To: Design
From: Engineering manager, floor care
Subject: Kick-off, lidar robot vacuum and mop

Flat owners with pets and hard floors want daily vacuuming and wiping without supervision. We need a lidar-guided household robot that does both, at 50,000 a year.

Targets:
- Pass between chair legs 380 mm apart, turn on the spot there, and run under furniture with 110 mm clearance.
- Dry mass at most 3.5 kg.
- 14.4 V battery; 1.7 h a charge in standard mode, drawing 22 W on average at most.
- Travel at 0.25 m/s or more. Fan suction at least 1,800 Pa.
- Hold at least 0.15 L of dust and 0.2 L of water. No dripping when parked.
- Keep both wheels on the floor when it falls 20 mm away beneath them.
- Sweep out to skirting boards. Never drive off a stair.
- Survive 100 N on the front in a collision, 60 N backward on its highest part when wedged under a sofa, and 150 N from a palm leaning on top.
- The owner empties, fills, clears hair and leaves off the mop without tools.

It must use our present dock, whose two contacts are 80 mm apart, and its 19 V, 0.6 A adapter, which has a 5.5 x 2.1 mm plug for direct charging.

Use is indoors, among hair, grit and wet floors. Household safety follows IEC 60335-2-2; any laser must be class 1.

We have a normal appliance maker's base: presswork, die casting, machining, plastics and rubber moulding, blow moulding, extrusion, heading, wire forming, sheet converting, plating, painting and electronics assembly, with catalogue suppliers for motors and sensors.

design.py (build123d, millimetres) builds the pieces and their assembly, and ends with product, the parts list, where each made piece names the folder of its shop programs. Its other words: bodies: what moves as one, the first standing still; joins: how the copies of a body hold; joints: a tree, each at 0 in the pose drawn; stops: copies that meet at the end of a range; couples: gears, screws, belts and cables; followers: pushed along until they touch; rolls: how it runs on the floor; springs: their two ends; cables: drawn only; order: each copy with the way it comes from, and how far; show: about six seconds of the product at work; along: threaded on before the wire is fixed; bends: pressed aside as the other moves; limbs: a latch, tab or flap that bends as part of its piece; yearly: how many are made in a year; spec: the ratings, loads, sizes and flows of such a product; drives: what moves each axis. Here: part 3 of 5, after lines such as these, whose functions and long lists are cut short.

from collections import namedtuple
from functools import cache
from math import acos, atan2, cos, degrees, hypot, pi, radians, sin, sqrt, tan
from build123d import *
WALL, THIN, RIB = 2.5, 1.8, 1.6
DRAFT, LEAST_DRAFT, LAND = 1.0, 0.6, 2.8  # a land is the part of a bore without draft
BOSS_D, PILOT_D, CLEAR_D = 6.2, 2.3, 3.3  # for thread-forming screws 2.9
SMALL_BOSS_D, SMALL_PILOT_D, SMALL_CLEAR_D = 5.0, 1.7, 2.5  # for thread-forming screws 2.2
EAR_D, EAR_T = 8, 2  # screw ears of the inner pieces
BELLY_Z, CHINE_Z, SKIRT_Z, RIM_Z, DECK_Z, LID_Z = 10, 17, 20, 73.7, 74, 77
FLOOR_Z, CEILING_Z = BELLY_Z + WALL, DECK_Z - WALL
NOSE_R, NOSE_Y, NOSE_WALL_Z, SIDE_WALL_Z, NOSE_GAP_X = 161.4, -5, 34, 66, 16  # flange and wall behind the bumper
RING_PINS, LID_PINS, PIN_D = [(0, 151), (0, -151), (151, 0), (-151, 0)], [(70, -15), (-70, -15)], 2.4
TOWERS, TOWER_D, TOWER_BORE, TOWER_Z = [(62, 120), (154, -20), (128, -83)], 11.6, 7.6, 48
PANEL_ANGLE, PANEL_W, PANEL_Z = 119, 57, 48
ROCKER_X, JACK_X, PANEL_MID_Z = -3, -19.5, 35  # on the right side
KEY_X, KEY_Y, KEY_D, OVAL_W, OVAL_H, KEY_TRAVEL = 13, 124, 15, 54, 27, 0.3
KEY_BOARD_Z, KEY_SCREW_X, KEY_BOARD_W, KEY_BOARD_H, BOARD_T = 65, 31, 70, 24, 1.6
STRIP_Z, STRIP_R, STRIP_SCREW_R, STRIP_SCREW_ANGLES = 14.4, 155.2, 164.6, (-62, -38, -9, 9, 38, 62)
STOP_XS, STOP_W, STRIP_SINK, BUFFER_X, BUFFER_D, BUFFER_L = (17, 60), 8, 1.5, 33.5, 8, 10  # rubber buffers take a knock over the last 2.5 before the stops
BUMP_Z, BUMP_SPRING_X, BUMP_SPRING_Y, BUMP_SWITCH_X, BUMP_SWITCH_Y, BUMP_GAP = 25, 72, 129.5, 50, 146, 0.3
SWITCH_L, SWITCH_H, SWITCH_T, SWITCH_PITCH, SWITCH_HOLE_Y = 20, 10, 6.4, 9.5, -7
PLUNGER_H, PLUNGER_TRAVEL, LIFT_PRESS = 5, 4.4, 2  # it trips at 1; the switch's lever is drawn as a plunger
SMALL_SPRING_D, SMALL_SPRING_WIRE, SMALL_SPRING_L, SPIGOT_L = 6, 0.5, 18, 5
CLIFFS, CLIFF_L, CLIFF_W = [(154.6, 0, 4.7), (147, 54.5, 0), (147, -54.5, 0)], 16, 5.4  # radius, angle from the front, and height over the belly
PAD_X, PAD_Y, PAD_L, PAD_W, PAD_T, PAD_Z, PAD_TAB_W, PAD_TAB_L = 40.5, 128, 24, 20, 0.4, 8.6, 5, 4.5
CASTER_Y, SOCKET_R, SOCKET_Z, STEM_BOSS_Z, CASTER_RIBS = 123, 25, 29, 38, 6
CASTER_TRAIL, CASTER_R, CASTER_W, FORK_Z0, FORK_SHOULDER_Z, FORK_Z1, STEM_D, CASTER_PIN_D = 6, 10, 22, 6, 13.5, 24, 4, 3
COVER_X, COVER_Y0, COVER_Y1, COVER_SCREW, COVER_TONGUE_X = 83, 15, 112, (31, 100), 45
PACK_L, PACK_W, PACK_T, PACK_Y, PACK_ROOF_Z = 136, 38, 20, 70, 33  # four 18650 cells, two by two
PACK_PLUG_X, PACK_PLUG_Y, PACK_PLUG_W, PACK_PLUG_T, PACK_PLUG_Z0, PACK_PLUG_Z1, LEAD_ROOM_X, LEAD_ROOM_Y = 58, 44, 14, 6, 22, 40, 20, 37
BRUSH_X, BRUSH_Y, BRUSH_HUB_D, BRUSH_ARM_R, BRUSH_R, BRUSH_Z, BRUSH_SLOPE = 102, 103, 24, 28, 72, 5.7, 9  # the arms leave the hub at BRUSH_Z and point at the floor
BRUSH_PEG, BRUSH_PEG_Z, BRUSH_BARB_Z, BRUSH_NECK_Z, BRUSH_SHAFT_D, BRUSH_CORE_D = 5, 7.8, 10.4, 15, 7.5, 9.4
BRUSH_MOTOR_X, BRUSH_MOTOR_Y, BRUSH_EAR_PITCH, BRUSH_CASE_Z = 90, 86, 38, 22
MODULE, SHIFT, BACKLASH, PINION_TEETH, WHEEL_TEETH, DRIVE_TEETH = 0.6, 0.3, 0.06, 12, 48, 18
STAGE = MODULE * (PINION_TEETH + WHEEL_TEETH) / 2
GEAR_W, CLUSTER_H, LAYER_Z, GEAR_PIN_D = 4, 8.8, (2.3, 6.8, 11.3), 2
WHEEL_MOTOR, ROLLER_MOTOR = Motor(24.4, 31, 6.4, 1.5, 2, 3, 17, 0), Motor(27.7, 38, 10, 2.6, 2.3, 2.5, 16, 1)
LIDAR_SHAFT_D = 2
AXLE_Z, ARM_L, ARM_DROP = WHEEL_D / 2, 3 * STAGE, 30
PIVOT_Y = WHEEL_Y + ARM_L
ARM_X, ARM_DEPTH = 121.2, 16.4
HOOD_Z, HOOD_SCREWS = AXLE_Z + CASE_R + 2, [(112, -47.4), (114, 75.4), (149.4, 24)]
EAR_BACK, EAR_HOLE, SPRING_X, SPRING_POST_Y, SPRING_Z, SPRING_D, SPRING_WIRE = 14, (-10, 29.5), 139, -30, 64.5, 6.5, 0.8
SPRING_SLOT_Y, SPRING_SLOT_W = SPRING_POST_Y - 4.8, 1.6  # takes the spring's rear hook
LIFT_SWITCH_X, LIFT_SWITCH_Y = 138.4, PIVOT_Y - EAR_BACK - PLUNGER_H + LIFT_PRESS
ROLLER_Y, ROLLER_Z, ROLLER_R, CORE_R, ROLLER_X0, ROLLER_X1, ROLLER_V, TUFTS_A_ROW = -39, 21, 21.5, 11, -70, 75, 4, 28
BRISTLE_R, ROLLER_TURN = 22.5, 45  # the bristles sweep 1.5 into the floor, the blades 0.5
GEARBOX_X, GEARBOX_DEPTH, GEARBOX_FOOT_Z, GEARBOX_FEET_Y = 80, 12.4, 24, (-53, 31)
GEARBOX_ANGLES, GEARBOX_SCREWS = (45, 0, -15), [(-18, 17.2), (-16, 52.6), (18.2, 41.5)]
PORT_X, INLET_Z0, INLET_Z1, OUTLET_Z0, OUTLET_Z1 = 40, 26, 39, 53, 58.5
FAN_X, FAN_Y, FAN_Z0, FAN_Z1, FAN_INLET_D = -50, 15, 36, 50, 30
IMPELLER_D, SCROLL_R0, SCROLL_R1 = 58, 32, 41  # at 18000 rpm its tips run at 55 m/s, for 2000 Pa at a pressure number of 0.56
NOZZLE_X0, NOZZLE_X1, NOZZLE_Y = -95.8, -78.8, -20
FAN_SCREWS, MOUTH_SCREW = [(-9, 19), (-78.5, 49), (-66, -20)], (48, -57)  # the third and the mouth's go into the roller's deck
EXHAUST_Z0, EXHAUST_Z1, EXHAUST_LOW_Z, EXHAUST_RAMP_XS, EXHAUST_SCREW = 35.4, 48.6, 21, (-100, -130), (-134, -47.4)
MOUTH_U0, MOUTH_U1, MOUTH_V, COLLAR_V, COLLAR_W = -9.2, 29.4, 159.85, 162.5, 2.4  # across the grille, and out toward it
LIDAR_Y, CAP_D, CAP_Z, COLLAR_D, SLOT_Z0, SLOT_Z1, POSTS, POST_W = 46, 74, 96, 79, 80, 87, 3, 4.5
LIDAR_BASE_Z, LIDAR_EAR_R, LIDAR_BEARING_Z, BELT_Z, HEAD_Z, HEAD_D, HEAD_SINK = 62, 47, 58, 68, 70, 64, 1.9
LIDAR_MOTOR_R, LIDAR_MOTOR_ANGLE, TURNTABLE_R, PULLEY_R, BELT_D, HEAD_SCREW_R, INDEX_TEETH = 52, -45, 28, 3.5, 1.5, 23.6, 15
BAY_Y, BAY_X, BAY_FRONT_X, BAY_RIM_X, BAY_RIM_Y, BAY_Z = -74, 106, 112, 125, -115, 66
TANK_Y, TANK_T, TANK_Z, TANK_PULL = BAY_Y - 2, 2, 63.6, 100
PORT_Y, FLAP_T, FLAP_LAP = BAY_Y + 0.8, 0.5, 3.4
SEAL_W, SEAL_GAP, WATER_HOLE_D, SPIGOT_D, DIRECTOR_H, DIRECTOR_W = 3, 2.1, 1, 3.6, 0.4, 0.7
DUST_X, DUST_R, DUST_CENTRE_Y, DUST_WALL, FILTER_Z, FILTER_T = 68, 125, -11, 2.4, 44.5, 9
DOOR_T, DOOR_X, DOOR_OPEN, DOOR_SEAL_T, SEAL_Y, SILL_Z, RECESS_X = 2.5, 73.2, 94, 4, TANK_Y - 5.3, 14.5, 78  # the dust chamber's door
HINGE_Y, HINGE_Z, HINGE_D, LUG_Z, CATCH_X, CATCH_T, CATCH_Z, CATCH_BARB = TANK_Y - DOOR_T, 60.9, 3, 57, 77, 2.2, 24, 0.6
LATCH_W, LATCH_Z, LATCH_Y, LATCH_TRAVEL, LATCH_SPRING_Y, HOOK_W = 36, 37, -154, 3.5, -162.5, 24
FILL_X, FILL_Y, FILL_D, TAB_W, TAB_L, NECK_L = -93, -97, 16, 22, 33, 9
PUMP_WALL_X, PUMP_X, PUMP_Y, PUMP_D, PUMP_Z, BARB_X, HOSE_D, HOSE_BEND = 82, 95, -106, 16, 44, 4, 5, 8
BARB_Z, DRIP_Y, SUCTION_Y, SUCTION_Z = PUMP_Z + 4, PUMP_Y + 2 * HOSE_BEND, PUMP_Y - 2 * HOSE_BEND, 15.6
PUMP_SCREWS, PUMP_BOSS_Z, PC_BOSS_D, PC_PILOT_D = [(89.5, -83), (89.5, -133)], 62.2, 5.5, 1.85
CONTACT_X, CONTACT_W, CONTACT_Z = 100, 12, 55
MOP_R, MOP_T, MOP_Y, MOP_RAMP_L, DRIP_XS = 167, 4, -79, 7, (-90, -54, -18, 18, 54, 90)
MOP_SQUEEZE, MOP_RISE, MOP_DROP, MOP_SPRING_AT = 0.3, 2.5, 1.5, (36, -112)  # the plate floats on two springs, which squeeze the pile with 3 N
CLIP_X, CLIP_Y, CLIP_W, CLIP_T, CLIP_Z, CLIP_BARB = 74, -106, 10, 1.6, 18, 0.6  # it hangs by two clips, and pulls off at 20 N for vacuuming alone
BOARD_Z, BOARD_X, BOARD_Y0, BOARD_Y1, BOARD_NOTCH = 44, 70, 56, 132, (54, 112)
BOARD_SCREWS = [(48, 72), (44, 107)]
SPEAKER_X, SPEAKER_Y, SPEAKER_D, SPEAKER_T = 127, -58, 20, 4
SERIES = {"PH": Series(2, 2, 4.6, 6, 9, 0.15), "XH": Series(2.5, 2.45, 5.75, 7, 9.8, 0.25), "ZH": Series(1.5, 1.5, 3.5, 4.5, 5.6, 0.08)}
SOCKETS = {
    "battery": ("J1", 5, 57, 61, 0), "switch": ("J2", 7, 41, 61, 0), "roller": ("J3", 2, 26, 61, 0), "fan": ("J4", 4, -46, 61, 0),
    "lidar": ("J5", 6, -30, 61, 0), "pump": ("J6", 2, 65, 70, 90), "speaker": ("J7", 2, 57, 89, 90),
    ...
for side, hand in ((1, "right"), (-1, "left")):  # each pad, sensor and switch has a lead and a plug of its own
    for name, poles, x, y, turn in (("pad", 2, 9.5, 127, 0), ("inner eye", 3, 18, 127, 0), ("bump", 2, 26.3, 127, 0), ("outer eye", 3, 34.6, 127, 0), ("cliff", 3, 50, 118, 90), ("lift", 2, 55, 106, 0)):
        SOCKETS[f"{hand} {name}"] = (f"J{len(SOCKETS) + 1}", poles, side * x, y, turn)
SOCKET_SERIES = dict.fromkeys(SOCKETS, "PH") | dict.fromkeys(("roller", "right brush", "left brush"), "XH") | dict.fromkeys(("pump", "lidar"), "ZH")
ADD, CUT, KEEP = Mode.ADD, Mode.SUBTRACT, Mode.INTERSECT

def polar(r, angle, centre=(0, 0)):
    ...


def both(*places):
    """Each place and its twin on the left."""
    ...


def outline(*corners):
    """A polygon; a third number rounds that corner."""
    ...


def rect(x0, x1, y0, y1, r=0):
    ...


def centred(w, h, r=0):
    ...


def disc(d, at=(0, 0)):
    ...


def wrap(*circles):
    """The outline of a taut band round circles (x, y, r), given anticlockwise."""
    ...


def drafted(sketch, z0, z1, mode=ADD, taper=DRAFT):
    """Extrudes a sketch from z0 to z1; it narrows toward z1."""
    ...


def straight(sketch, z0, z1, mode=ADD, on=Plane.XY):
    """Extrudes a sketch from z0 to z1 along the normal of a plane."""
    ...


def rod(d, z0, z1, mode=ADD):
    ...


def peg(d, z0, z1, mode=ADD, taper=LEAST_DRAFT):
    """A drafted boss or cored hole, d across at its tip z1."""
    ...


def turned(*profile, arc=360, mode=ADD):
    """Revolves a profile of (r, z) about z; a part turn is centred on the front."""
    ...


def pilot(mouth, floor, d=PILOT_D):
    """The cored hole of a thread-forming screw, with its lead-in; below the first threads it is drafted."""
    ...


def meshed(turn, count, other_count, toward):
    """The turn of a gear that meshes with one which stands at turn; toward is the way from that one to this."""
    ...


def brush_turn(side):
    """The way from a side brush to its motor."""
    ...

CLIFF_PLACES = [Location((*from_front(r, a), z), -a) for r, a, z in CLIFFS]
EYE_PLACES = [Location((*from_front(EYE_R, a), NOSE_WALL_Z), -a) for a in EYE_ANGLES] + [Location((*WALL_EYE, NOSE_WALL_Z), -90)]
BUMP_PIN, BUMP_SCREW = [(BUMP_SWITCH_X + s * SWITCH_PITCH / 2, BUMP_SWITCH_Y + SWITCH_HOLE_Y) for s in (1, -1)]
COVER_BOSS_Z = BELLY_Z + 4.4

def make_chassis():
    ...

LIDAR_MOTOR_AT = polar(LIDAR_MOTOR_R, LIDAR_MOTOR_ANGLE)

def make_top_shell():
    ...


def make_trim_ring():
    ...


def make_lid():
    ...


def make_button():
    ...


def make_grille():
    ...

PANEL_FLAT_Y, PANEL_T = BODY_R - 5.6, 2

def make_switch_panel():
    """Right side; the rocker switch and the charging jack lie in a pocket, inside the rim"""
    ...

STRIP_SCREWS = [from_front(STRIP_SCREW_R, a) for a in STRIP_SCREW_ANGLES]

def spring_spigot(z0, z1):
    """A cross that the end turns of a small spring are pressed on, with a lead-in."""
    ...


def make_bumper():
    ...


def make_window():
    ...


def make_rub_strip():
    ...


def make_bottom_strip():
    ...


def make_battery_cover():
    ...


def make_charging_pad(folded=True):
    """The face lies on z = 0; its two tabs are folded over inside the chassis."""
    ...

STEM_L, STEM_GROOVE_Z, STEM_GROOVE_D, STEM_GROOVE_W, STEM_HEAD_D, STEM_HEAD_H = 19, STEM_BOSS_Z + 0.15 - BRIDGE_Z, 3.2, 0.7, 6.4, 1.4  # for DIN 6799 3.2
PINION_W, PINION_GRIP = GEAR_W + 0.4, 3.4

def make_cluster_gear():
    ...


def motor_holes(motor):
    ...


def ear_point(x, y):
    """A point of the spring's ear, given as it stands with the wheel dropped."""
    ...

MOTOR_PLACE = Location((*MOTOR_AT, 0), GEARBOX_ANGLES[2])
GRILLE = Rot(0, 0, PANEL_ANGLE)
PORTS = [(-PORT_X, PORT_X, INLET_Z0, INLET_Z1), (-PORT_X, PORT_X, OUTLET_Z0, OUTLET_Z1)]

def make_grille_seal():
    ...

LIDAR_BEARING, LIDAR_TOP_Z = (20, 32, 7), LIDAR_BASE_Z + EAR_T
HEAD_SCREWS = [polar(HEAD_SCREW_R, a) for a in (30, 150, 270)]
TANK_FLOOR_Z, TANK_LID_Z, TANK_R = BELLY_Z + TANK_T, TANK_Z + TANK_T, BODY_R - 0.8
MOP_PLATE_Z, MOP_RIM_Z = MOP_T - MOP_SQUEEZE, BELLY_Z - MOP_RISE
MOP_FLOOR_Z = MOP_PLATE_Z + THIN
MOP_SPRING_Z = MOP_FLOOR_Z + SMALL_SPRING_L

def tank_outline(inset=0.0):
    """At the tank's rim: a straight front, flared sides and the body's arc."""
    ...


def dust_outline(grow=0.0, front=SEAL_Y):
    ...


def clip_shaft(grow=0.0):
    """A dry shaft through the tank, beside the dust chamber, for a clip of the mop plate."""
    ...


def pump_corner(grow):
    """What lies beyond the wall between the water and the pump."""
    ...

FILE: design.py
@cache
def chamber_outline(wet):
    """The water chamber, or the pump's dry corner."""
    with BuildSketch() as s:
        add(clip_shaft(TANK_T))
        mirror(about=Plane.YZ)
        walls = s.sketch
        add(tank_outline(TANK_T))
        for wall in (walls, dust_outline(DUST_WALL, 0), rect(-RECESS_X - TANK_T, RECESS_X + TANK_T, SEAL_Y - TANK_T, 0), rect(-LATCH_W / 2 - 5, LATCH_W / 2 + 5, -200, LATCH_Y + TANK_T, 2)):
            add(wall, mode=CUT)
        add(pump_corner(TANK_T / 2 if wet else -TANK_T / 2), mode=CUT if wet else KEEP)
    return s.sketch


def band(sketch, near, far):
    """A strip round an outline, between two distances from it."""
    with BuildSketch() as s:
        add(offset(sketch, far, kind=Kind.INTERSECTION, mode=Mode.PRIVATE))
        add(offset(sketch, near, kind=Kind.INTERSECTION, mode=Mode.PRIVATE), mode=CUT)
    return s.sketch


def door_opening():
    return rect(-DUST_X - 0.05, DUST_X + 0.05, SILL_Z, OUTLET_Z1)


def drain_window():
    return rect(SUCTION_Y - 4, SUCTION_Y + 4, TANK_FLOOR_Z, SKIRT_Z - 0.5)

def tank_skin():
    with BuildPart() as skin:
        drafted(tank_outline(), TANK_Z, BELLY_Z, taper=LEAST_DRAFT)
        with Locations(*both((BAY_X + 19.7, 0))):
            drafted(rect(-20.1, 20.1, -200, 0), BELLY_Z, SKIRT_Z + 0.1, CUT)
    return skin.part


@cache
def make_tank():
    root, jamb_x, front = BELLY_Z + 1, DOOR_X + 0.4, SEAL_Y - TANK_T
    with BuildPart() as tank:
        add(tank_skin())
        # water chamber, and beyond a wall the pump's dry corner
        with BuildPart(mode=CUT):
            for wet in (True, False):
                drafted(chamber_outline(wet), TANK_Z, TANK_FLOOR_Z, taper=LEAST_DRAFT)
            with Locations(*both((BAY_X + 19.7, 0))):
                drafted(rect(-22.1, 22.1, -200, 0), BELLY_Z, SKIRT_Z + 2.1, CUT)
        # dust chamber, open to the front between a sill and a lintel, with ribs under the filter
        drafted(dust_outline(0, front), TANK_Z, TANK_FLOOR_Z, CUT, LEAST_DRAFT)
        straight(door_opening(), -SEAL_Y, 1.2 - front, CUT, Plane.XZ)
        with BuildPart():
            with Locations(*both((DUST_X, -92), (DUST_X, -106)), Location((0, DUST_CENTRE_Y - DUST_R, 0), 90)):
                drafted(centred(10, 1.9), root, FILTER_Z, taper=LEAST_DRAFT)
            straight(dust_outline(0.5), BELLY_Z, TANK_Z, KEEP)
        with BuildPart(mode=CUT):
            # recess of the door, with a ridge for its catch and a notch for its pin
            straight(rect(0, jamb_x, SEAL_Y, 0), BELLY_Z, TANK_Z)
            drafted(outline((jamb_x - 1, BAY_Y), (CATCH_X, BAY_Y), (CATCH_X, HINGE_Y + 1), (RECESS_X, HINGE_Y + 0.25), (RECESS_X, SEAL_Y), (jamb_x - 1, SEAL_Y)), BELLY_Z, LUG_Z, taper=LEAST_DRAFT)
            straight(wrap((HINGE_Y, HINGE_Z, HINGE_D / 2 + 0.15), (HINGE_Y, TANK_LID_Z, HINGE_D / 2 + 0.25)), DOOR_X, CATCH_X + 0.6, on=Plane.YZ)
            # shaft and slot of a clip, and the well of a spring, for the mop plate
            drafted(clip_shaft(0.2), TANK_Z, CLIP_Z, taper=LEAST_DRAFT)
            drafted(rect(CLIP_X - CLIP_T - 1.3, CLIP_X + 0.1, CLIP_Y - CLIP_W / 2 - 0.4, CLIP_Y + CLIP_W / 2 + 0.4), BELLY_Z, CLIP_Z, taper=LEAST_DRAFT)
            mirror(about=Plane.YZ)
        with Locations(*both(MOP_SPRING_AT)):
            peg(SMALL_SPRING_D + 4.6, root, MOP_SPRING_Z + TANK_T)
            peg(SMALL_SPRING_D + 0.8, BELLY_Z, MOP_SPRING_Z, CUT)
            peg(SMALL_SPRING_D + 1, BELLY_Z, BELLY_Z + 0.8, CUT, 45)
        # pocket of the latch, its window and the peg for its spring
        with BuildSketch() as pocket:
            add(disc(2 * (TANK_R - TANK_T)))
            add(rect(-LATCH_W / 2 - 3, LATCH_W / 2 + 3, -200, LATCH_Y), mode=KEEP)
        drafted(pocket.sketch, TANK_Z, TANK_FLOOR_Z, CUT, LEAST_DRAFT)
        drafted(rect(-LATCH_W / 2 - 0.55, LATCH_W / 2 + 0.55, -175, -162), TANK_Z, LATCH_Z - LATCH_TRAVEL, CUT, LEAST_DRAFT)
        with Locations((0, LATCH_SPRING_Y)):
            peg(4, root, TANK_FLOOR_Z + 10)
        # seat of the pump, its two spigots, a window that drains its corner and a notch for the contacts
        with Locations((PUMP_X, PUMP_Y)):
            peg(PUMP_D + 2.6, root, TANK_FLOOR_Z + 3)
            rod(PUMP_D + 0.2, TANK_FLOOR_Z, TANK_FLOOR_Z + 3, CUT)
        with Locations((PUMP_X - BARB_X, DRIP_Y)):
            peg(SPIGOT_D, root, TANK_FLOOR_Z + 7)
            rod(1.4, BELLY_Z, TANK_FLOOR_Z + 7, CUT)
        with Locations(Pos(PUMP_WALL_X, SUCTION_Y, SUCTION_Z) * Plane.YZ.location):
            peg(SPIGOT_D, 0, HOSE_BEND)
            rod(1.6, -2, HOSE_BEND, CUT)
        straight(drain_window(), BAY_X - 4, BAY_X + 1, CUT, Plane.YZ)
        drafted(rect(CONTACT_X - CONTACT_W / 2 - 0.3, CONTACT_X + CONTACT_W / 2 + 0.3, TANK_Y - 4, TANK_Y + 1), TANK_Z, CONTACT_Z, CUT, LEAST_DRAFT)
        # energy director, unbroken round the water and round the dust; the weld melts it into the lid
        near, far = (TANK_T - DIRECTOR_W) / 2, (TANK_T + DIRECTOR_W) / 2
        x0, x1 = DUST_X + DUST_WALL - far, DUST_X + DUST_WALL - near
        for ridge in (band(chamber_outline(True), near, far), rect(-x1 - 1, x1, front + near, front + far), rect(x0, x1, CLIP_Y - 7, front + far), rect(-x1, -x0, CLIP_Y - 7, front + far)):
            drafted(ridge, TANK_Z, TANK_Z + DIRECTOR_H, taper=36)
    return tank.part


def tab_outline(grow=0.0):
    return rect(FILL_X - TAB_W / 2 - grow, FILL_X + TAB_W / 2 + grow, FILL_Y + TAB_W / 2 - TAB_L - grow, FILL_Y + TAB_W / 2 + grow, 8 + grow)


def finger_well(grow=0.0):
    """Under the free end of the plug's tab, and beyond it."""
    return rect(FILL_X - TAB_W / 2 + 1 - grow, FILL_X + TAB_W / 2 - 1 + grow, FILL_Y - 31.5 - grow, FILL_Y - FILL_D / 2 - 2 + grow, 7 + grow)


TAB_Z, HOOK_Y0, HOOK_Y1, WELL_DEPTH, LID_EDGE_X = TANK_LID_Z - 1.6, -166.4, -162.3, 7, PUMP_WALL_X + TANK_T / 2


def lid_ear(y, grow=0.0):
    return rect(PUMP_WALL_X, LID_EDGE_X + TANK_T + grow, y - PC_BOSS_D / 2 - grow, y + PC_BOSS_D / 2 + grow)


def make_tank_lid():
    with BuildPart() as lid:
        # rib that locates it for welding, teeth that keep the door's pins in their notches, ribs that hold the filter down
        straight(band(chamber_outline(True), -1.45, -0.15), TANK_Z - 1.2, TANK_Z)
        with Locations(*both(((DOOR_X + CATCH_X) / 2 + 0.4, HINGE_Y))):
            straight(centred(3, 2.4), HINGE_Z + HINGE_D / 2 + 0.25, TANK_Z)
        with Locations(*both((DUST_X - SEAL_GAP - 1, -98)), Location((0, DUST_CENTRE_Y - DUST_R + SEAL_GAP + 1.3, 0), 90)):
            drafted(centred(RIB, 20), TANK_Z, FILTER_Z + FILTER_T + 0.3)
        straight(tank_outline(), TANK_Z, TANK_LID_Z)
        straight(rect(LID_EDGE_X, 200, -200, 0), TANK_Z, TANK_LID_Z, CUT)
        # two ears hang in the dry corner, for the screws of the pump's cover
        for x, y in PUMP_SCREWS:
            straight(lid_ear(y), TANK_Z, TANK_LID_Z)
            straight(rect(LID_EDGE_X + 0.2, LID_EDGE_X + TANK_T, y - PC_BOSS_D / 2, y + PC_BOSS_D / 2), PUMP_BOSS_Z - TANK_T, TANK_Z)
            straight(rect(LID_EDGE_X + TANK_T, x, y - PC_BOSS_D / 2, y + PC_BOSS_D / 2), PUMP_BOSS_Z - TANK_T, PUMP_BOSS_Z)
            with Locations((x, y)):
                peg(PC_BOSS_D + 0.1, PUMP_BOSS_Z, PUMP_BOSS_Z - 7.5)
                pilot(PUMP_BOSS_Z, PUMP_BOSS_Z - 6, PC_PILOT_D)
        # the filler's neck, the pocket of the plug's tab, and the well in which a finger gets under it
        straight(tab_outline(2), TAB_Z - THIN, TANK_Z)
        drafted(finger_well(THIN), TANK_Z, TAB_Z - WELL_DEPTH - THIN)
        with Locations((FILL_X, FILL_Y)):
            peg(FILL_D + 2 * THIN, TAB_Z, TAB_Z - NECK_L)
            peg(FILL_D, TAB_Z, TAB_Z - NECK_L, CUT)
        straight(tab_outline(0.3), TAB_Z, TANK_LID_Z, CUT)
        drafted(finger_well(), TANK_LID_Z, TAB_Z - WELL_DEPTH, CUT)
        straight(rect(-HOOK_W / 2 - 0.7, HOOK_W / 2 + 0.7, HOOK_Y0 - 0.4, HOOK_Y1 + 0.2, 0.4), TANK_Z, TANK_LID_Z, CUT)  # the hook bears on its front edge
        with Locations(*both((LATCH_W / 2 + 10, LATCH_Y - 2))):
            straight(centred(3.6, 9, 1.2), TANK_LID_Z - 0.6, TANK_LID_Z, CUT)
    return lid.part


def make_pump_cover():
    with BuildPart() as cover:
        straight(tank_outline(), TANK_Z, TANK_LID_Z)
        straight(rect(LID_EDGE_X + 0.25, 200, -200, 0), TANK_Z, TANK_LID_Z, KEEP)
        for _, y in PUMP_SCREWS:
            straight(lid_ear(y, 0.25), TANK_Z, TANK_LID_Z, CUT)
        with Locations(*PUMP_SCREWS):
            rod(7.4, PUMP_BOSS_Z, TANK_Z)
            rod(4.6, PUMP_BOSS_Z + 1.5, TANK_LID_Z, CUT)
            rod(SMALL_CLEAR_D, PUMP_BOSS_Z, TANK_LID_Z, CUT)
    return cover.part


def make_door():
    """The whole front of the dust chamber, with both ports. It hangs by two pins; a pull at the inlet draws its two catches past their ridges"""
    top, tip, face = HINGE_Z + DOOR_T, CATCH_X - 0.4, TANK_Y
    with BuildPart() as door:
        straight(outline((HINGE_Y, BELLY_Z), (face, BELLY_Z), (face, top, DOOR_T - 0.05), (HINGE_Y, top)), 0, DOOR_X, on=Plane.YZ)
        straight(disc(HINGE_D, (HINGE_Y, HINGE_Z)), DOOR_X - 0.3, CATCH_X + 0.2, on=Plane.YZ)
        straight(outline((DOOR_X, CATCH_Z, 0.5), (tip - CATCH_T, CATCH_Z, 0.5), (tip - CATCH_T, BELLY_Z), (tip, BELLY_Z), (tip, CATCH_Z + 5, 2), (DOOR_X, CATCH_Z + 9)), -face, -HINGE_Y, on=Plane.XZ)
        straight(outline((tip - 1, HINGE_Y + 1.15), (tip, HINGE_Y + 1.15), (CATCH_X + CATCH_BARB, HINGE_Y + 0.4), (CATCH_X + CATCH_BARB, HINGE_Y), (tip, HINGE_Y - 1.8), (tip - 1, HINGE_Y - 1.8)), BELLY_Z, BELLY_Z + 3)
        mirror(about=Plane.YZ)
        for z, half in ((SILL_Z + 2, DUST_X - 4), (FILTER_Z - 1.1, PORT_X + 8)):
            with Locations(Location((0, HINGE_Y, z), (90, 0, 0))):
                drafted(centred(2 * half, 1.4), 0, 7)
        for port in PORTS:
            straight(rect(*port, 2), -face, -HINGE_Y, CUT, Plane.XZ)
    return door.part


def make_door_seal():
    """Foam on the door, squeezed from 4 to 2.8; its middle bar presses on the filter"""
    x, bar = DUST_X + 0.4, FILTER_Z + FILTER_T / 2
    with BuildPart() as seal:
        straight(rect(-x - 4, x + 4, BELLY_Z + 0.4, OUTLET_Z1 + 3.8, 1), 0, DOOR_SEAL_T)
        for z0, z1 in ((SILL_Z - 0.1, bar - 2.5), (bar + 2.5, OUTLET_Z1 + 0.1)):
            straight(rect(-x, x, z0, z1, 1), 0, DOOR_SEAL_T, CUT)
    return seal.part


def make_filter_seal():
    """Foam round three sides of the filter; between it and the chamber's wall it is squeezed from 3 to 2.1, half from each side"""
    with BuildPart() as seal:
        straight(dust_outline((SEAL_W - SEAL_GAP) / 2), 0, SEAL_W)
        straight(dust_outline(-(SEAL_W + SEAL_GAP) / 2), 0, SEAL_W, CUT)
        straight(rect(-200, 200, SEAL_Y - 0.05, 0), 0, SEAL_W, CUT)
    return seal.part


def make_inlet_flap():
    """It hangs behind the inlet by its upper edge; 100 Pa bend it open."""
    with BuildPart() as flap:
        straight(rect(-PORT_X - 2, PORT_X + 2, INLET_Z0 - 2, INLET_Z1 + FLAP_LAP, 2), 0, FLAP_T)
    return flap.part


def make_fill_plug():
    r = FILL_D / 2
    with BuildPart() as plug:
        straight(tab_outline(), TAB_Z, TANK_LID_Z)
        with Locations((FILL_X, FILL_Y + TAB_W / 2 - TAB_L + 2)):
            straight(centred(9, 2, 0.9), TAB_Z - 2, TAB_Z)  # a lip for the fingertip
        with Locations((FILL_X, FILL_Y)):
            turned((r + 0.4, TAB_Z), (r + 0.4, TAB_Z - 3.5), (r - 0.6, TAB_Z - 5), (r - 1.8, TAB_Z - 5), (r - 1.9, TAB_Z))
            rod(WATER_HOLE_D, TAB_Z, TANK_LID_Z, CUT)  # vent
    return plug.part


LATCH_PARTING_Y = -163.4


def make_latch():
    mid_z, high, face_y, back_y = (LATCH_Z + TANK_Z) / 2, TANK_Z - LATCH_Z, -TANK_R + 0.8, LATCH_Y - 0.55
    with BuildPart() as latch:
        with Locations(Location((0, LATCH_PARTING_Y, mid_z), (90, 0, 0))):
            drafted(centred(LATCH_W, high, 2), 0, LATCH_PARTING_Y - face_y, taper=LEAST_DRAFT)
            drafted(centred(LATCH_W, high, 2), 0, LATCH_PARTING_Y - back_y, taper=LEAST_DRAFT)
            straight(centred(LATCH_W + 4.8, high - 4), -1.2, 1.7)  # slides behind the tank's wall
            drafted(centred(LATCH_W - 4.4, high - 4.4, 1), LATCH_PARTING_Y - face_y, -1.5, CUT)  # finger pocket
            drafted(centred(LATCH_W - 4.4, high - 4.4, 1), LATCH_PARTING_Y - back_y, -3.5, CUT)
        straight(outline((HOOK_Y0, TANK_Z - 1), (HOOK_Y0, BAY_Z + 2.2), (HOOK_Y0 + 0.8, BAY_Z + 2.2), (HOOK_Y1, BAY_Z - 0.6), (HOOK_Y1, TANK_Z - 1)), -HOOK_W / 2, HOOK_W / 2, on=Plane.YZ)
        straight(rect(-1.7, 1.7, LATCH_PARTING_Y - 0.4, LATCH_SPRING_Y + 1.3), LATCH_Z - 5, LATCH_Z + 1)  # enters the spring
    return latch.part


def mop_outline(inset=0.0, front=MOP_Y):
    with BuildSketch() as s:
        add(disc(2 * (MOP_R - inset)))
        add(rect(-200, 200, front - inset, 200), mode=CUT)
        fillet(s.vertices().group_by(Axis.Y)[-1], 7 - inset)
    return s.sketch


def clip_window():
    """The hole in the mop plate through which the mould forms a clip's barb."""
    return rect(CLIP_X - 0.2, CLIP_X + 2.4, CLIP_Y - CLIP_W / 2, CLIP_Y + CLIP_W / 2)


def make_mop_plate():
    face, hook = CLIP_X - 0.2, CLIP_Z + MOP_DROP - 0.2
    with BuildPart() as plate:
        for inset, mode in ((0, ADD), (THIN, CUT)):
            with BuildPart(mode=mode):
                drafted(mop_outline(inset), MOP_RIM_Z, MOP_PLATE_Z + inset, taper=3)
                # the front is a ramp that rides over sills and the edges of rugs
                straight(outline((MOP_Y, MOP_RIM_Z - 1 + inset), (MOP_Y - MOP_RAMP_L - inset / 4, MOP_PLATE_Z + inset), (MOP_Y - MOP_RAMP_L, 0), (MOP_Y, 0)), -MOP_R, MOP_R, CUT, Plane.YZ)
        # gutter along the pad's front; each hole passes 8 ml a minute, so a pulse of the pump fills it to the far end
        drafted(rect(-PUMP_X - 4, PUMP_X + 4, DRIP_Y - 3.8, DRIP_Y + 3.8, 3), MOP_FLOOR_Z - 0.5, MOP_RIM_Z)
        drafted(rect(-PUMP_X - 2.7, PUMP_X + 2.7, DRIP_Y - 2.5, DRIP_Y + 2.5, 1.7), MOP_RIM_Z, MOP_FLOOR_Z, CUT)
        with Locations(*[(x, DRIP_Y) for x in DRIP_XS]):
            rod(WATER_HOLE_D, MOP_PLATE_Z, MOP_FLOOR_Z, CUT)
        with BuildPart():
            # clip, spigot of a spring, and ribs that spread their force
            straight(outline((face - CLIP_T - 0.15, MOP_FLOOR_Z), (face, MOP_FLOOR_Z), (face, hook), (CLIP_X + CLIP_BARB, hook + 0.8), (CLIP_X + CLIP_BARB, hook + 1.2), (face - 0.5, hook + 3.6), (face - CLIP_T + 0.1, hook + 3.6)),
                     -CLIP_Y - CLIP_W / 2, -CLIP_Y + CLIP_W / 2, on=Plane.XZ)
            with Locations((CLIP_X, CLIP_Y)):
                drafted(centred(10, CLIP_W), MOP_FLOOR_Z, hook + 4, KEEP, LEAST_DRAFT)
            with Locations(MOP_SPRING_AT):
                spring_spigot(MOP_FLOOR_Z, MOP_FLOOR_Z + SPIGOT_L)
            for a, b in (((0, -122), (112, -122)), ((0, -99), (130, -99)), ((22, -99), (22, -164)), ((56, -99), (56, -155.5))):
                straight(wrap((*a, 0.6), (*b, 0.6)), MOP_FLOOR_Z, MOP_RIM_Z - 0.3)
            mirror(about=Plane.YZ)
        with BuildPart(mode=CUT):
            straight(clip_window(), MOP_PLATE_Z, MOP_FLOOR_Z)
            mirror(about=Plane.YZ)
    return plate.part


def mop_pad_outline():
    with BuildSketch() as s:
        add(mop_outline(1, MOP_Y - MOP_RAMP_L + 1))
        add(outline((-22, -MOP_R + 12, 6), (22, -MOP_R + 12, 6), (60, -200), (-60, -200)), mode=CUT)
    return s.sketch


def make_mop_pad():
    with BuildPart() as pad:
        straight(mop_pad_outline(), 0, MOP_T)
    return pad.part


# ---------------------------------------------------------------- boards

BOARD_CORNERS = [(-BOARD_X, BOARD_Y0), (BOARD_X, BOARD_Y0), (BOARD_X, BOARD_NOTCH[1] - 8), (BOARD_NOTCH[0], BOARD_NOTCH[1]), (BOARD_NOTCH[0], BOARD_Y1),
                 (-BOARD_NOTCH[0], BOARD_Y1), (-BOARD_NOTCH[0], BOARD_NOTCH[1]), (-BOARD_X, BOARD_NOTCH[1] - 8)]
BOARD_HOLE_D, KEY_HOLE_D = 3.2, 2.4


def make_main_board():
    with BuildPart() as board:
        straight(outline(*BOARD_CORNERS), 0, BOARD_T)
        with Locations(*both(*BOARD_SCREWS)):
            rod(BOARD_HOLE_D, 0, BOARD_T, CUT)
    return board.part


def make_key_board():
    with BuildPart() as board:
        straight(centred(KEY_BOARD_W, KEY_BOARD_H), 0, BOARD_T)
        with Locations(*both((KEY_SCREW_X, 0))):
            rod(KEY_HOLE_D, 0, BOARD_T, CUT)
    return board.part


# ---------------------------------------------------------------- springs and bought parts

def make_spring(d, wire, length):
    with BuildPart() as spring:
        rod(d, 0, length)
        rod(d - 2 * wire, 0, length, CUT)
    return spring.part


SPRING_FRONT_Y = PIVOT_Y + ear_point(*EAR_HOLE)[0]  # the front hook lies in the ear's hole
WHEEL_SPRING_L, LATCH_SPRING_L = SPRING_FRONT_Y - SPRING_SLOT_Y, LATCH_Z - TANK_FLOOR_Z


def make_wheel_spring():
    return make_spring(SPRING_D, SPRING_WIRE, WHEEL_SPRING_L)


def make_small_spring():
    return make_spring(SMALL_SPRING_D, SMALL_SPRING_WIRE, SMALL_SPRING_L)


def make_latch_spring():
    return make_spring(SMALL_SPRING_D, SMALL_SPRING_WIRE + 0.1, LATCH_SPRING_L)


@cache
def make_screw(d, length, tapping=True):
    """Pan head with a cross recess."""
    head_d, head_h = {3: (5.6, 2.4), 2.9: (5.5, 2.4), 2.2: (4.2, 1.8), 2.5: (5, 2.1), 2: (4, 1.6)}[d]
    tip = [(0.1 * d, -length), (d / 2, 0.8 * d - length)] if tapping else [(d / 2 - 0.3, -length), (d / 2, 0.3 - length)]
    with BuildPart() as screw:
        turned((0, -length), *tip, (d / 2, 0), (head_d / 2, 0), (head_d / 2, head_h, head_h / 2), (0, head_h))
        with PolarLocations(0, 2, angular_range=180):
            straight(centred(d, d / 4), head_h / 3, head_h, CUT)
    return screw.part


def make_ring(bore, outside, width):
    with BuildPart() as ring:
        rod(outside, 0, width)
        rod(bore, 0, width, CUT)
    return ring.part


def make_inner_ring(bore, outside, width):
    return make_ring(bore, bore + 0.32 * (outside - bore), width)


def make_outer_ring(bore, outside, width):
    return make_ring(bore + 0.32 * (outside - bore) + 0.1, outside, width)


def make_pin(d, length):
    with BuildPart() as pin:
        rod(d, 0, length)
        chamfer(pin.edges().filter_by(GeomType.CIRCLE), 0.2)
    return pin.part


def make_knurled_pin(d, length, knurl):
    """A hinge pin for plastics. The knurl at its end stands 0.2 over d, and is drawn as a plain band"""
    with BuildPart() as pin:
        add(make_pin(d, length))
        rod(d + 0.05, length - knurl, length - 0.4)
    return pin.part


def make_buffer():
    with BuildPart() as buffer:
        turned((0, 0), (BUFFER_D / 2, 0), (BUFFER_D / 2, BUFFER_L, 1.5), (0, BUFFER_L))
    return buffer.part


def make_clip():
    with BuildPart() as clip:
        add(make_ring(STEM_GROOVE_D, 7, 0.6))
        straight(outline((0, -1.3), (4, -1.7), (4, 1.7), (0, 1.3)), 0, 0.6, CUT)
    return clip.part


MOTOR_THREAD_L = 4.5


def make_motor(motor, encoder=False):
    """A brushed motor's can; its face lies on z = 0."""
    r, end = motor.d / 2, -motor.length
    with BuildPart() as can:
        turned((0, end), (r, end, 0.6), (r, 0, 1), (motor.boss_d / 2, 0), (motor.boss_d / 2, motor.boss_h), (0, motor.boss_h))
        with Locations(*motor_holes(motor)):
            rod(motor.screw_d, -MOTOR_THREAD_L, 0, CUT)
            straight(centred(2.4, 0.6), end - 2.6, end)
        if encoder:
            rod(motor.d - 1, end - 2.6, end - 1)
            straight(rect(-5, 5, 7.6, 10.4), end - 6, end - 2.6)
        rod(motor.shaft_d + 0.1, end - 3, motor.boss_h, CUT)
    return can.part


def make_motor_shaft(motor, encoder=False):
    tip, end, r = LAYER_Z[0] + PINION_W - 0.2 + motor.pad, -motor.length - 3, motor.shaft_d / 2
    with BuildPart() as shaft:
        rod(motor.shaft_d - 0.01, end, tip)
        with PolarLocations(0, 8):
            turned((r - 0.1, tip - 2.8), (r + 0.03, tip - 2.8), (r + 0.03, tip - 0.5), (r - 0.1, tip - 0.2), arc=5)  # knurl for the pinion
        if encoder:
            rod(14, end - 2.6, end)
    return shaft.part


LIDAR_MOTOR_L = 12.3


def make_lidar_motor():
    with BuildPart() as can:
        turned((0, -LIDAR_MOTOR_L), (12.2, -LIDAR_MOTOR_L, 0.6), (12.2, 0, 0.8), (4.9, 0), (4.9, 1), (0, 1))
        with Locations((0, 9), (0, -9)):
            rod(2, -3, 0, CUT)
        rod(LIDAR_SHAFT_D + 0.1, -LIDAR_MOTOR_L + 1, 1, CUT)
    return can.part


def make_lidar_pulley():
    z, gap = BELT_Z - LIDAR_BASE_Z, BELT_D / 2 + 0.1
    with BuildPart() as pulley:
        turned((0, -LIDAR_MOTOR_L + 1.1), (1, -LIDAR_MOTOR_L + 1.1), (1, z - 1.8), (4.7, z - 1.8), (4.7, z - gap), (PULLEY_R, z - gap), (PULLEY_R, z + gap), (4.7, z + gap), (4.7, z + 1.8), (0, z + 1.8))
    return pulley.part


def make_lidar_belt():
    path = wrap((0, 0, TURNTABLE_R + BELT_D / 2), (*LIDAR_MOTOR_AT, PULLEY_R + BELT_D / 2)).face().outer_wire()
    with BuildPart() as belt:
        with BuildSketch(Plane(path @ 0, z_dir=path % 0)):
            Circle(BELT_D / 2)
        sweep(path=path)
    return belt.part


def make_lidar_head():
    top = CAP_Z - 4
    with BuildPart() as head:
        turned((0, HEAD_Z), (HEAD_D / 2, HEAD_Z), (HEAD_D / 2 + 1.5, HEAD_Z + 4), (HEAD_D / 2 + 1.5, top, 3), (0, top))
        with Locations((0, 0, (SLOT_Z0 + SLOT_Z1) / 2)):
            straight(disc(5, (-14, 0)), -HEAD_D, -24, CUT, Plane.XZ)  # laser
            straight(disc(8, (11, 0)), -HEAD_D, -24, CUT, Plane.XZ)  # lens of the line sensor
        with Locations(*HEAD_SCREWS):
            rod(7.5, HEAD_Z, HEAD_Z + HEAD_SINK, CUT)
            rod(SMALL_PILOT_D, HEAD_Z, HEAD_Z + HEAD_SINK + 6, CUT)
    return head.part


def make_lidar_link():
    floor = LIDAR_BEARING_Z - 1.8
    with BuildPart() as link:
        turned((0, floor - 3), (5, floor - 3), (5, floor), (13, floor), (13, floor + 1.2), (7, floor + 1.2), (7, HEAD_Z - 1), (0, HEAD_Z - 1))
    return link.part


def make_light_gate():
    with BuildPart() as gate:
        straight(centred(11, 8), LIDAR_BASE_Z - 1, LIDAR_BASE_Z)
        straight(centred(8, 5), LIDAR_BASE_Z, LIDAR_TOP_Z + 1.8)
        straight(centred(3, 5), LIDAR_TOP_Z + 0.2, LIDAR_TOP_Z + 2, CUT)
    return gate.part


BRUSH_OFFSET = hypot(BRUSH_X - BRUSH_MOTOR_X, BRUSH_Y - BRUSH_MOTOR_Y)
BRUSH_MOTOR_Z = BRUSH_CASE_Z + 28


def make_brush_gearmotor():
    z = BRUSH_CASE_Z
    with BuildPart() as unit:
        straight(wrap((0, 0, 9), (BRUSH_OFFSET, 0, 14.5)), z, z + 10)
        straight(wrap(*[(BRUSH_OFFSET, s * BRUSH_EAR_PITCH / 2, 3.6) for s in (1, -1)]), z, z + EAR_T)
        rod(11.2, BRUSH_NECK_Z + 0.6, z)
        rod(BRUSH_SHAFT_D + 0.1, BRUSH_NECK_Z, z + 8.1, CUT)
        with Locations((BRUSH_OFFSET, 0)):
            turned((0, z + 10), (14, z + 10), (14, BRUSH_MOTOR_Z, 1), (3, BRUSH_MOTOR_Z), (3, BRUSH_MOTOR_Z + 1), (0, BRUSH_MOTOR_Z + 1))
            with Locations((0, BRUSH_EAR_PITCH / 2), (0, -BRUSH_EAR_PITCH / 2)):
                rod(CLEAR_D, z, z + EAR_T, CUT)
    return unit.part


def make_brush_shaft():
    """It ends in a slit square peg with two barbs."""
    x = BRUSH_PEG / 2
    with BuildPart() as shaft:
        straight(centred(BRUSH_PEG, BRUSH_PEG), BRUSH_PEG_Z, BRUSH_NECK_Z)
        straight(outline(*[(s * u, z) for s in (1, -1) for u, z in ((x - 0.1, BRUSH_PEG_Z + 0.4), (x + 0.5, BRUSH_BARB_Z - 0.4), (x + 0.5, BRUSH_BARB_Z), (x, BRUSH_BARB_Z + 0.4))[::s]]), 1 - x, x - 1, on=Plane.XZ)
        rod(BRUSH_SHAFT_D, BRUSH_NECK_Z, BRUSH_CASE_Z + 8)
        straight(centred(1.6, BRUSH_SHAFT_D + 1), BRUSH_PEG_Z, BRUSH_CASE_Z - 1, CUT)
    return shaft.part


FAN_MOTOR_Z, FAN_TERMINAL = FAN_Z0 - 16, (-46, 51.6)


def scroll(inset=0.0, past=0.0):
    """The fan's spiral, from its tongue round to the nozzle."""
    spiral = [polar(SCROLL_R0 + (SCROLL_R1 - SCROLL_R0) * k / 8 - inset, 215 + 325 * k / 8) for k in range(9)]
    spiral[0] = polar(SCROLL_R0 - inset, 215 - 5 * inset)  # inside, the tongue reaches on to where the nozzle's wall meets the spiral's
    y = NOZZLE_Y - FAN_Y - past
    with BuildSketch() as s:
        with BuildLine():
            for k in range(0, 8, 2):
                ThreePointArc(*spiral[k:k + 3])
            Polyline(spiral[-1], (NOZZLE_X0 - FAN_X + inset, y), (NOZZLE_X1 - FAN_X - inset, y), spiral[0])
        make_face()
    return s.sketch


def make_fan():
    local = lambda x, y: (x - FAN_X, y - FAN_Y)
    with BuildPart() as fan:
        for place in FAN_SCREWS:
            straight(wrap((*local(*place), EAR_D / 2), (0, 0, 10)), FAN_Z1 - EAR_T, FAN_Z1)
            with Locations(local(*place)):
                rod(CLEAR_D, FAN_Z1 - EAR_T, FAN_Z1, CUT)
        with Locations(local(*FAN_TERMINAL)):
            straight(centred(10, 4), FAN_Z1 - 1, FAN_Z1 + 1.5)
        straight(scroll(), FAN_Z0, FAN_Z1)
        turned((0, FAN_MOTOR_Z), (17, FAN_MOTOR_Z, 2), (17, FAN_Z0), (0, FAN_Z0))
        straight(scroll(1.5, 0.1), FAN_Z0 + 1.5, FAN_Z1 - 1.5, CUT)
        rod(FAN_INLET_D, FAN_Z1 - 2, FAN_Z1, CUT)
        rod(3.1, FAN_MOTOR_Z + 2, FAN_Z0 + 2, CUT)
    return fan.part


def make_impeller():
    z, r = FAN_Z0 + 2.2, IMPELLER_D / 2
    with BuildPart() as impeller:
        turned((0, FAN_MOTOR_Z + 2.1), (1.5, FAN_MOTOR_Z + 2.1), (1.5, z), (r, z), (r, z + 1.2), (6, z + 1.6), (2, z + 7), (0, z + 7))
        with PolarLocations(0, 9):
            straight(outline(polar(12, 0), polar(21, -24), polar(r - 0.1, -50), polar(r - 0.1, -47), polar(21.6, -20.5), polar(12.6, 4)), z + 1, FAN_Z1 - 2.2)
    return impeller.part


def make_battery():
    with BuildPart() as pack:
        straight(centred(PACK_W, PACK_T, 9), -PACK_L / 2, PACK_L / 2, on=Plane.YZ)
    return pack.part


def make_battery_connector():
    """A panel socket with the pack's plug in it; two barbs hold it in the bay's roof."""
    x, roof = PACK_PLUG_W / 2, PACK_ROOF_Z + WALL + 0.05
    with BuildPart() as connector:
        straight(outline((-x, PACK_PLUG_Z0), (x, PACK_PLUG_Z0), (x, roof), (x + 0.6, roof), (x, PACK_PLUG_Z1), (-x, PACK_PLUG_Z1), (-x - 0.6, roof), (-x, roof)), -PACK_PLUG_T / 2, PACK_PLUG_T / 2, on=Plane.XZ)
        with Locations(*both((x - 1.4, 0))):
            straight(centred(1, PACK_PLUG_T), PACK_PLUG_Z0 + 5, PACK_PLUG_Z1, CUT)
        straight(centred(PACK_PLUG_W - 4, PACK_PLUG_T + 3), PACK_ROOF_Z - 1.2, PACK_ROOF_Z)
    return connector.part


def make_microswitch():
    """It lies flat, with its plunger toward +y; along x its tags are common, normally open and normally closed."""
    with BuildPart() as switch:
        straight(rect(-SWITCH_L / 2, SWITCH_L / 2, -SWITCH_H, 0, 0.6), 0, SWITCH_T)
        with Locations(*both((SWITCH_PITCH / 2, SWITCH_HOLE_Y))):
            rod(PIN_D - 0.1, 0, SWITCH_T, CUT)
        with Locations((-8, 0), (0, 0), (8, 0)):
            straight(rect(-0.3, 0.3, -SWITCH_H - 3, -SWITCH_H), 2, SWITCH_T - 2)
        straight(disc(3.1, (0, SWITCH_T / 2)), 0, 3 + PLUNGER_TRAVEL, CUT, Plane.XZ)
    return switch.part


def make_plunger():
    with BuildPart() as plunger:
        with Locations(Location((0, 0, SWITCH_T / 2), (-90, 0, 0))):
            turned((0, -3), (1.5, -3), (1.5, PLUNGER_H, 0.8), (0, PLUNGER_H))
    return plunger.part


def make_key_switch():
    with BuildPart() as switch:
        straight(centred(6, 6, 0.4), 0, 3.5)
        rod(3.6, 1.5 - KEY_TRAVEL, 3.5, CUT)
    return switch.part


def make_key_plunger():
    with BuildPart() as plunger:
        rod(3.5, 1.5, 5)
    return plunger.part


def make_cliff_sensor():
    x = CLIFF_L / 2
    with BuildPart() as sensor:
        straight(centred(CLIFF_L + 2.6, CLIFF_W + 1.4, 1), BELLY_Z + 0.2, BELLY_Z + 1.4)
        straight(outline((-x, BELLY_Z + 1), (x, BELLY_Z + 1), (x, SKIRT_Z + 0.05), (x + 0.6, SKIRT_Z + 0.05), (x, SKIRT_Z + 1.7), (-x, SKIRT_Z + 1.7), (-x - 0.6, SKIRT_Z + 0.05), (-x, SKIRT_Z + 0.05)),
                 -CLIFF_W / 2, CLIFF_W / 2, on=Plane.XZ)
        with Locations(*both((x - 1.4, 0))):
            straight(centred(1, CLIFF_W), BELLY_Z + 2, SKIRT_Z + 2, CUT)
    return sensor.part


def make_infrared_sensor():
    with BuildPart() as sensor:
        straight(rect(-7, 7, -3.5, 7, 1), 0, 1.6)
        straight(rect(-7, 7, 3, 7, 1), 1.6, 12)
        with Locations(*both((3.4, 0))):
            straight(disc(4.6, (0, 7.5)), -9, -7, on=Plane.XZ)
        rod(SMALL_CLEAR_D, 0, 1.6, CUT)
    return sensor.part


def make_speaker():
    with BuildPart() as speaker:
        turned((0, 1), (SPEAKER_D / 2 - 2, 0), (SPEAKER_D / 2, 0), (SPEAKER_D / 2, SPEAKER_T - 1), (5, SPEAKER_T - 1), (5, SPEAKER_T), (0, SPEAKER_T))
    return speaker.part

def make_rocker():
    with BuildPart() as rocker:
        straight(centred(7.8, 4.8), -17.1, -11)
        straight(centred(19, 12.7), -11, 0)
        straight(centred(21, 15), 0, 2)
        straight(outline((-8.3, 2), (8.3, 2), (8.3, 5.1), (-8.3, 3)), -5, 5, on=Plane.XZ)
    return rocker.part


def make_jack():
    with BuildPart() as jack:
        turned((0, -13), (3.25, -13), (3.25, -8), (4, -8), (4, 0), (5, 0), (5, 2), (2.85, 2), (2.85, -7), (1, -7), (1, 1), (0, 1))
    return jack.part


def make_jack_nut():
    with BuildPart() as nut:
        with BuildSketch():
            RegularPolygon(6.5, 6, major_radius=False)
            Circle(4, mode=CUT)
        extrude(amount=4)
    return nut.part


@cache
def make_socket(poles, series="PH"):
    """JST PH, XH or ZH, with its keyed plug."""
    pitch, end, width, socket_h, mated_h, _ = SERIES[series]
    length = pitch * (poles - 1) + 2 * end
    with BuildPart() as socket:
        straight(centred(length, width), 0, socket_h)
        straight(centred(length - 1.4, width - 1.4), socket_h, mated_h)
    return socket.part


def make_filter():
    pitch, x = 5, DUST_X - 2
    folds = [(k * pitch / 2 - x - 1.5, 0.6 + (FILTER_T - 2) * (k % 2)) for k in range(round(4 * x / pitch) + 3)]
    with BuildPart() as element:
        straight(outline(*folds, *[(u, v + 1) for u, v in folds[::-1]]), -TANK_Y, 150, on=Plane.XZ)
        straight(dust_outline(-SEAL_GAP - 1, SEAL_Y - 1), 0, FILTER_T, KEEP)
        with BuildPart():
            straight(dust_outline(-SEAL_GAP), 0, FILTER_T)
            with Locations(*both((PORT_X + 16, SEAL_Y - 1))):
                straight(centred(12, 1.6), -10, 0)  # tabs to draw it out by, through the open door
            straight(dust_outline(-SEAL_GAP - 2, SEAL_Y - 2), 0, FILTER_T, CUT)
    return element.part


def make_pump():
    with BuildPart() as pump:
        turned((0, TANK_FLOOR_Z), (PUMP_D / 2, TANK_FLOOR_Z), (PUMP_D / 2, PUMP_Z, 1), (0, PUMP_Z))
        with Locations(*both((BARB_X, 0))):
            rod(SPIGOT_D, PUMP_Z, BARB_Z)
            rod(1.6, PUMP_Z - 4, BARB_Z, CUT)
        straight(centred(2 * BARB_X, 1.6), PUMP_Z - 5, PUMP_Z - 3, CUT)
    return pump.part


def make_strainer():
    """A basket in the filler's neck; its mesh is drawn as slots"""
    r = FILL_D / 2
    with BuildPart() as strainer:
        turned((0, -16), (r - 1.6, -16), (r - 0.8, 0), (r + 0.04, 0), (r + 0.07, 3), (r - 1.4, 3), (r - 2.2, -15.3), (0, -15.3))
        with PolarLocations(0, 4, angular_range=180):
            straight(centred(FILL_D + 2, 1.6), -14, -2, CUT)
    return strainer.part


def make_hose(end_z, elbow=False):
    """From a barb of the pump over and down again, toward +x; the elbow turns its end toward -y."""
    x, foot = 2 * HOSE_BEND, end_z + HOSE_BEND * elbow
    with BuildPart() as hose:
        with BuildLine():
            Line((0, 0, PUMP_Z), (0, 0, BARB_Z))
            ThreePointArc((0, 0, BARB_Z), (HOSE_BEND, 0, BARB_Z + HOSE_BEND), (x, 0, BARB_Z))
            Line((x, 0, BARB_Z), (x, 0, foot))
            if elbow:
                TangentArc((x, 0, foot), (x, -HOSE_BEND, end_z), tangent=(0, 0, -1))
                Line((x, -HOSE_BEND, end_z), (x, PUMP_WALL_X + 2.5 - PUMP_X - BARB_X, end_z))
        with BuildSketch(Plane.XY.offset(PUMP_Z)):
            Circle(HOSE_D / 2)
            Circle(1.5, mode=CUT)
        sweep()
    return hose.part


def make_tank_contacts():
    with BuildPart() as contacts:
        straight(rect(-CONTACT_W / 2, CONTACT_W / 2, TANK_Y - 3, TANK_Y), CONTACT_Z, TANK_Z)
        straight(rect(-CONTACT_W / 2 - 2, CONTACT_W / 2 + 2, TANK_Y - 4.5, TANK_Y - TANK_T - 0.12), CONTACT_Z, TANK_Z)
    return contacts.part


def make_bay_contacts():
    """The sprung pins are drawn solid, half pressed"""
    with BuildPart() as contacts:
        straight(rect(-CONTACT_W / 2, CONTACT_W / 2, BAY_Y, BAY_Y + 4), CONTACT_Z, TANK_Z)
        straight(rect(-CONTACT_W / 2 - 2, CONTACT_W / 2 + 2, BAY_Y + 2.4, BAY_Y + 5), CONTACT_Z, TANK_Z)
        with Locations(*both((3, 0))):
            straight(disc(2, (0, (CONTACT_Z + TANK_Z) / 2)), -BAY_Y, -TANK_Y, on=Plane.XZ)
    return contacts.part


# ---------------------------------------------------------------- places

SIDES = (1, -1)  # right, left
DOWN = Rot(180, 0, 0)
ARMS = [Location(Plane((s * ARM_X, PIVOT_Y, AXLE_Z), x_dir=(0, s, 0), z_dir=(s, 0, 0))) for s in SIDES]
GEARBOX = Pos(GEARBOX_X, 0, 0) * Plane.YZ.location
ROLLER = Pos((ROLLER_X0 + ROLLER_X1) / 2, ROLLER_Y, ROLLER_Z) * Rot(ROLLER_TURN, 0, 0)
IDLE_END = Pos(ROLLER_X0, ROLLER_Y, ROLLER_Z) * Plane.YZ.location
LIDAR, CASTER, FAN = Pos(0, LIDAR_Y, 0), Pos(0, CASTER_Y, 0), Pos(FAN_X, FAN_Y, 0)
LIDAR_MOTOR = LIDAR * Location((*LIDAR_MOTOR_AT, LIDAR_BASE_Z), LIDAR_MOTOR_ANGLE)
CASTER_AXLE = Pos(0, CASTER_Y - CASTER_TRAIL, CASTER_R) * Plane.YZ.location
BRUSH_DRIVES = [Location((s * BRUSH_X, BRUSH_Y, 0), brush_turn(s)) for s in SIDES]
BRUSHES = [Location((s * BRUSH_X, BRUSH_Y, 0), 90) for s in SIDES]
RIGHT_PANEL, OUTWARD = Rot(0, 0, -PANEL_ANGLE), Rot(-90, 0, 90)
# One switch of each pair lies turned over, so that the common tag is inboard on both bump switches and outboard on both lift switches
SWITCH_WAY = {1: Pos(), -1: Pos(0, 0, SWITCH_T) * Rot(0, 180, 0)}
SWITCHES = [*[Pos(s * BUMP_SWITCH_X, BUMP_SWITCH_Y, BUMP_Z - SWITCH_T / 2) * SWITCH_WAY[s] for s in SIDES],
            *[Pos(s * LIFT_SWITCH_X, LIFT_SWITCH_Y, HOOD_Z) * SWITCH_WAY[-s] for s in SIDES]]
KEYS = [Pos(s * KEY_X, KEY_Y, 0) for s in SIDES]
ROLLER_MOTOR_PLACE = GEARBOX * MOTOR_PLACE * Pos(0, 0, -ROLLER_MOTOR.pad)
EXHAUST_FOAM = GRILLE * Location(((MOUTH_U0 + MOUTH_U1) / 2, MOUTH_V - 0.4, (EXHAUST_LOW_Z + RIB + EXHAUST_Z1) / 2), (90, 0, 0))
BUFFER_AT = Vector(BUFFER_X, sqrt((NOSE_R - 0.4) ** 2 - BUFFER_X ** 2), 0)
BUFFERS = [Location(Plane((s * BUFFER_AT.X, BUFFER_AT.Y + NOSE_Y, BUMP_Z), z_dir=(s * BUFFER_AT.X, BUFFER_AT.Y, 0))) for s in SIDES]
KEY_SOCKET = (0, KEY_Y - 8, KEY_BOARD_Z)


def upright(y):
    """For a flat piece drawn in x and z: its face lies at y."""
    return Pos(0, y, 0) * Plane.XZ.location


def on_arms(x, y, z):
    return [arm * Pos(s * x, y, z) for s, arm in zip(SIDES, ARMS)]


def arm_gears(stage, z):
    """Places of the gear so many stages from the motor, turned into mesh."""
    places = []
    for s, place in zip(SIDES, on_arms(-stage * STAGE, 0, z)):
        turn = toward = 90 + 90 * s
        for _ in range(stage):
            turn = meshed(turn, PINION_TEETH, WHEEL_TEETH, toward)
        places.append(place * Rot(0, 0, turn))
    return places


IDLER_TURN = meshed(0, DRIVE_TEETH, WHEEL_TEETH, GEARBOX_ANGLES[0])
CLUSTER_TURN = meshed(IDLER_TURN, WHEEL_TEETH, PINION_TEETH, GEARBOX_ANGLES[1])
PINION_TURN = meshed(CLUSTER_TURN, WHEEL_TEETH, PINION_TEETH, GEARBOX_ANGLES[2])


def at(places, z, turn=Location()):
    return [Pos(x, y, z) * turn for x, y in places]


def sockets(poles, series="PH"):
    return [Location((x, y, BOARD_Z + BOARD_T), turn) for name, (_, n, x, y, turn) in SOCKETS.items() if (n, SOCKET_SERIES[name]) == (poles, series)]


if __name__ == "__main__":
    screw, long_screw, small_screw, long_small_screw = make_screw(2.9, 9.5), make_screw(2.9, 13), make_screw(2.2, 6.5), make_screw(2.2, 9.5)
    cluster, switch, plunger, small_spring = make_cluster_gear(), make_microswitch(), make_plunger(), make_small_spring()

    def each(places, piece):
        return [place * piece for place in places]

    assembly = Compound(children=[
        Location() * make_chassis(),  # Chassis-1
        Location() * make_top_shell(),  # Top shell-1
        Location() * make_trim_ring(),  # Trim ring-1
        Location() * make_lid(),  # Lid-1
        GRILLE * make_grille(),  # Grille-1
        GRILLE * upright(COLLAR_V) * make_grille_seal(),  # Grille seal-1
        RIGHT_PANEL * make_switch_panel(),  # Switch panel-1
        RIGHT_PANEL * Pos(ROCKER_X, PANEL_FLAT_Y, PANEL_MID_Z) * OUTWARD * make_rocker(),  # Power switch-1
        RIGHT_PANEL * Pos(JACK_X, PANEL_FLAT_Y, PANEL_MID_Z) * OUTWARD * make_jack(),  # Charging jack-1
        RIGHT_PANEL * Pos(JACK_X, PANEL_FLAT_Y - PANEL_T - 4, PANEL_MID_Z) * OUTWARD * make_jack_nut(),  # Jack nut-1
        *each(at(both(*TOWERS), TOWER_Z - WALL, DOWN), long_screw),  # Shell screw
        *each(KEYS, make_button()),  # Button
        Pos(0, KEY_Y, KEY_BOARD_Z) * make_key_board(),  # Key board-1
        *each([k * Pos(0, 0, KEY_BOARD_Z + BOARD_T) for k in KEYS], make_key_switch()),  # Key switch
        *each([k * Pos(0, 0, KEY_BOARD_Z + BOARD_T) for k in KEYS], make_key_plunger()),  # Key plunger
        *each(at(both((KEY_SCREW_X, KEY_Y)), KEY_BOARD_Z, DOWN), small_screw),  # Key board screw
        Location() * make_bumper(),  # Bumper-1
        Location() * make_window(),  # Bumper window-1
        Location() * make_rub_strip(),  # Rub strip-1
        Location() * make_bottom_strip(),  # Bottom strip-1
        *each(at(STRIP_SCREWS, STRIP_Z + STRIP_SINK, DOWN), long_small_screw),  # Strip screw
        *each(at(both((BUMP_SPRING_X, BUMP_SPRING_Y)), BUMP_Z, Rot(-90, 0, 0)), small_spring),  # Bumper spring
        *each(BUFFERS, make_buffer()),  # Buffer
        *each(SWITCHES, switch),  # Microswitch
        *each(SWITCHES, plunger),  # Switch plunger
        *each(at(both(BUMP_SCREW), BUMP_Z + SWITCH_T / 2), make_screw(2.2, 13)),  # Switch screw
        *each(CLIFF_PLACES, make_cliff_sensor()),  # Cliff sensor
        *each(EYE_PLACES, make_infrared_sensor()),  # Infrared sensor
        *each([eye * Pos(0, 0, 1.6) for eye in EYE_PLACES], small_screw),  # Sensor screw
        *each(at(both((PAD_X, PAD_Y)), PAD_Z - PAD_T), make_charging_pad()),  # Charging pad
        Pos(0, PACK_Y, PACK_ROOF_Z - PACK_T / 2) * make_battery(),  # Battery-1
        Pos(PACK_PLUG_X, PACK_PLUG_Y, 0) * make_battery_connector(),  # Battery connector-1
        Location() * make_battery_cover(),  # Battery cover-1
        *each(at(both(COVER_SCREW), COVER_BOSS_Z - THIN, DOWN), screw),  # Cover screw
        Pos(SPEAKER_X, SPEAKER_Y, FLOOR_Z + 1) * make_speaker(),  # Speaker-1
        Pos(0, 0, BOARD_Z) * make_main_board(),  # Main board-1
        *each(at(both(*BOARD_SCREWS), BOARD_Z + BOARD_T), screw),  # Board screw
        *each(sockets(2), make_socket(2)),  # Two-pole socket
        *each(sockets(3), make_socket(3)),  # Three-pole socket
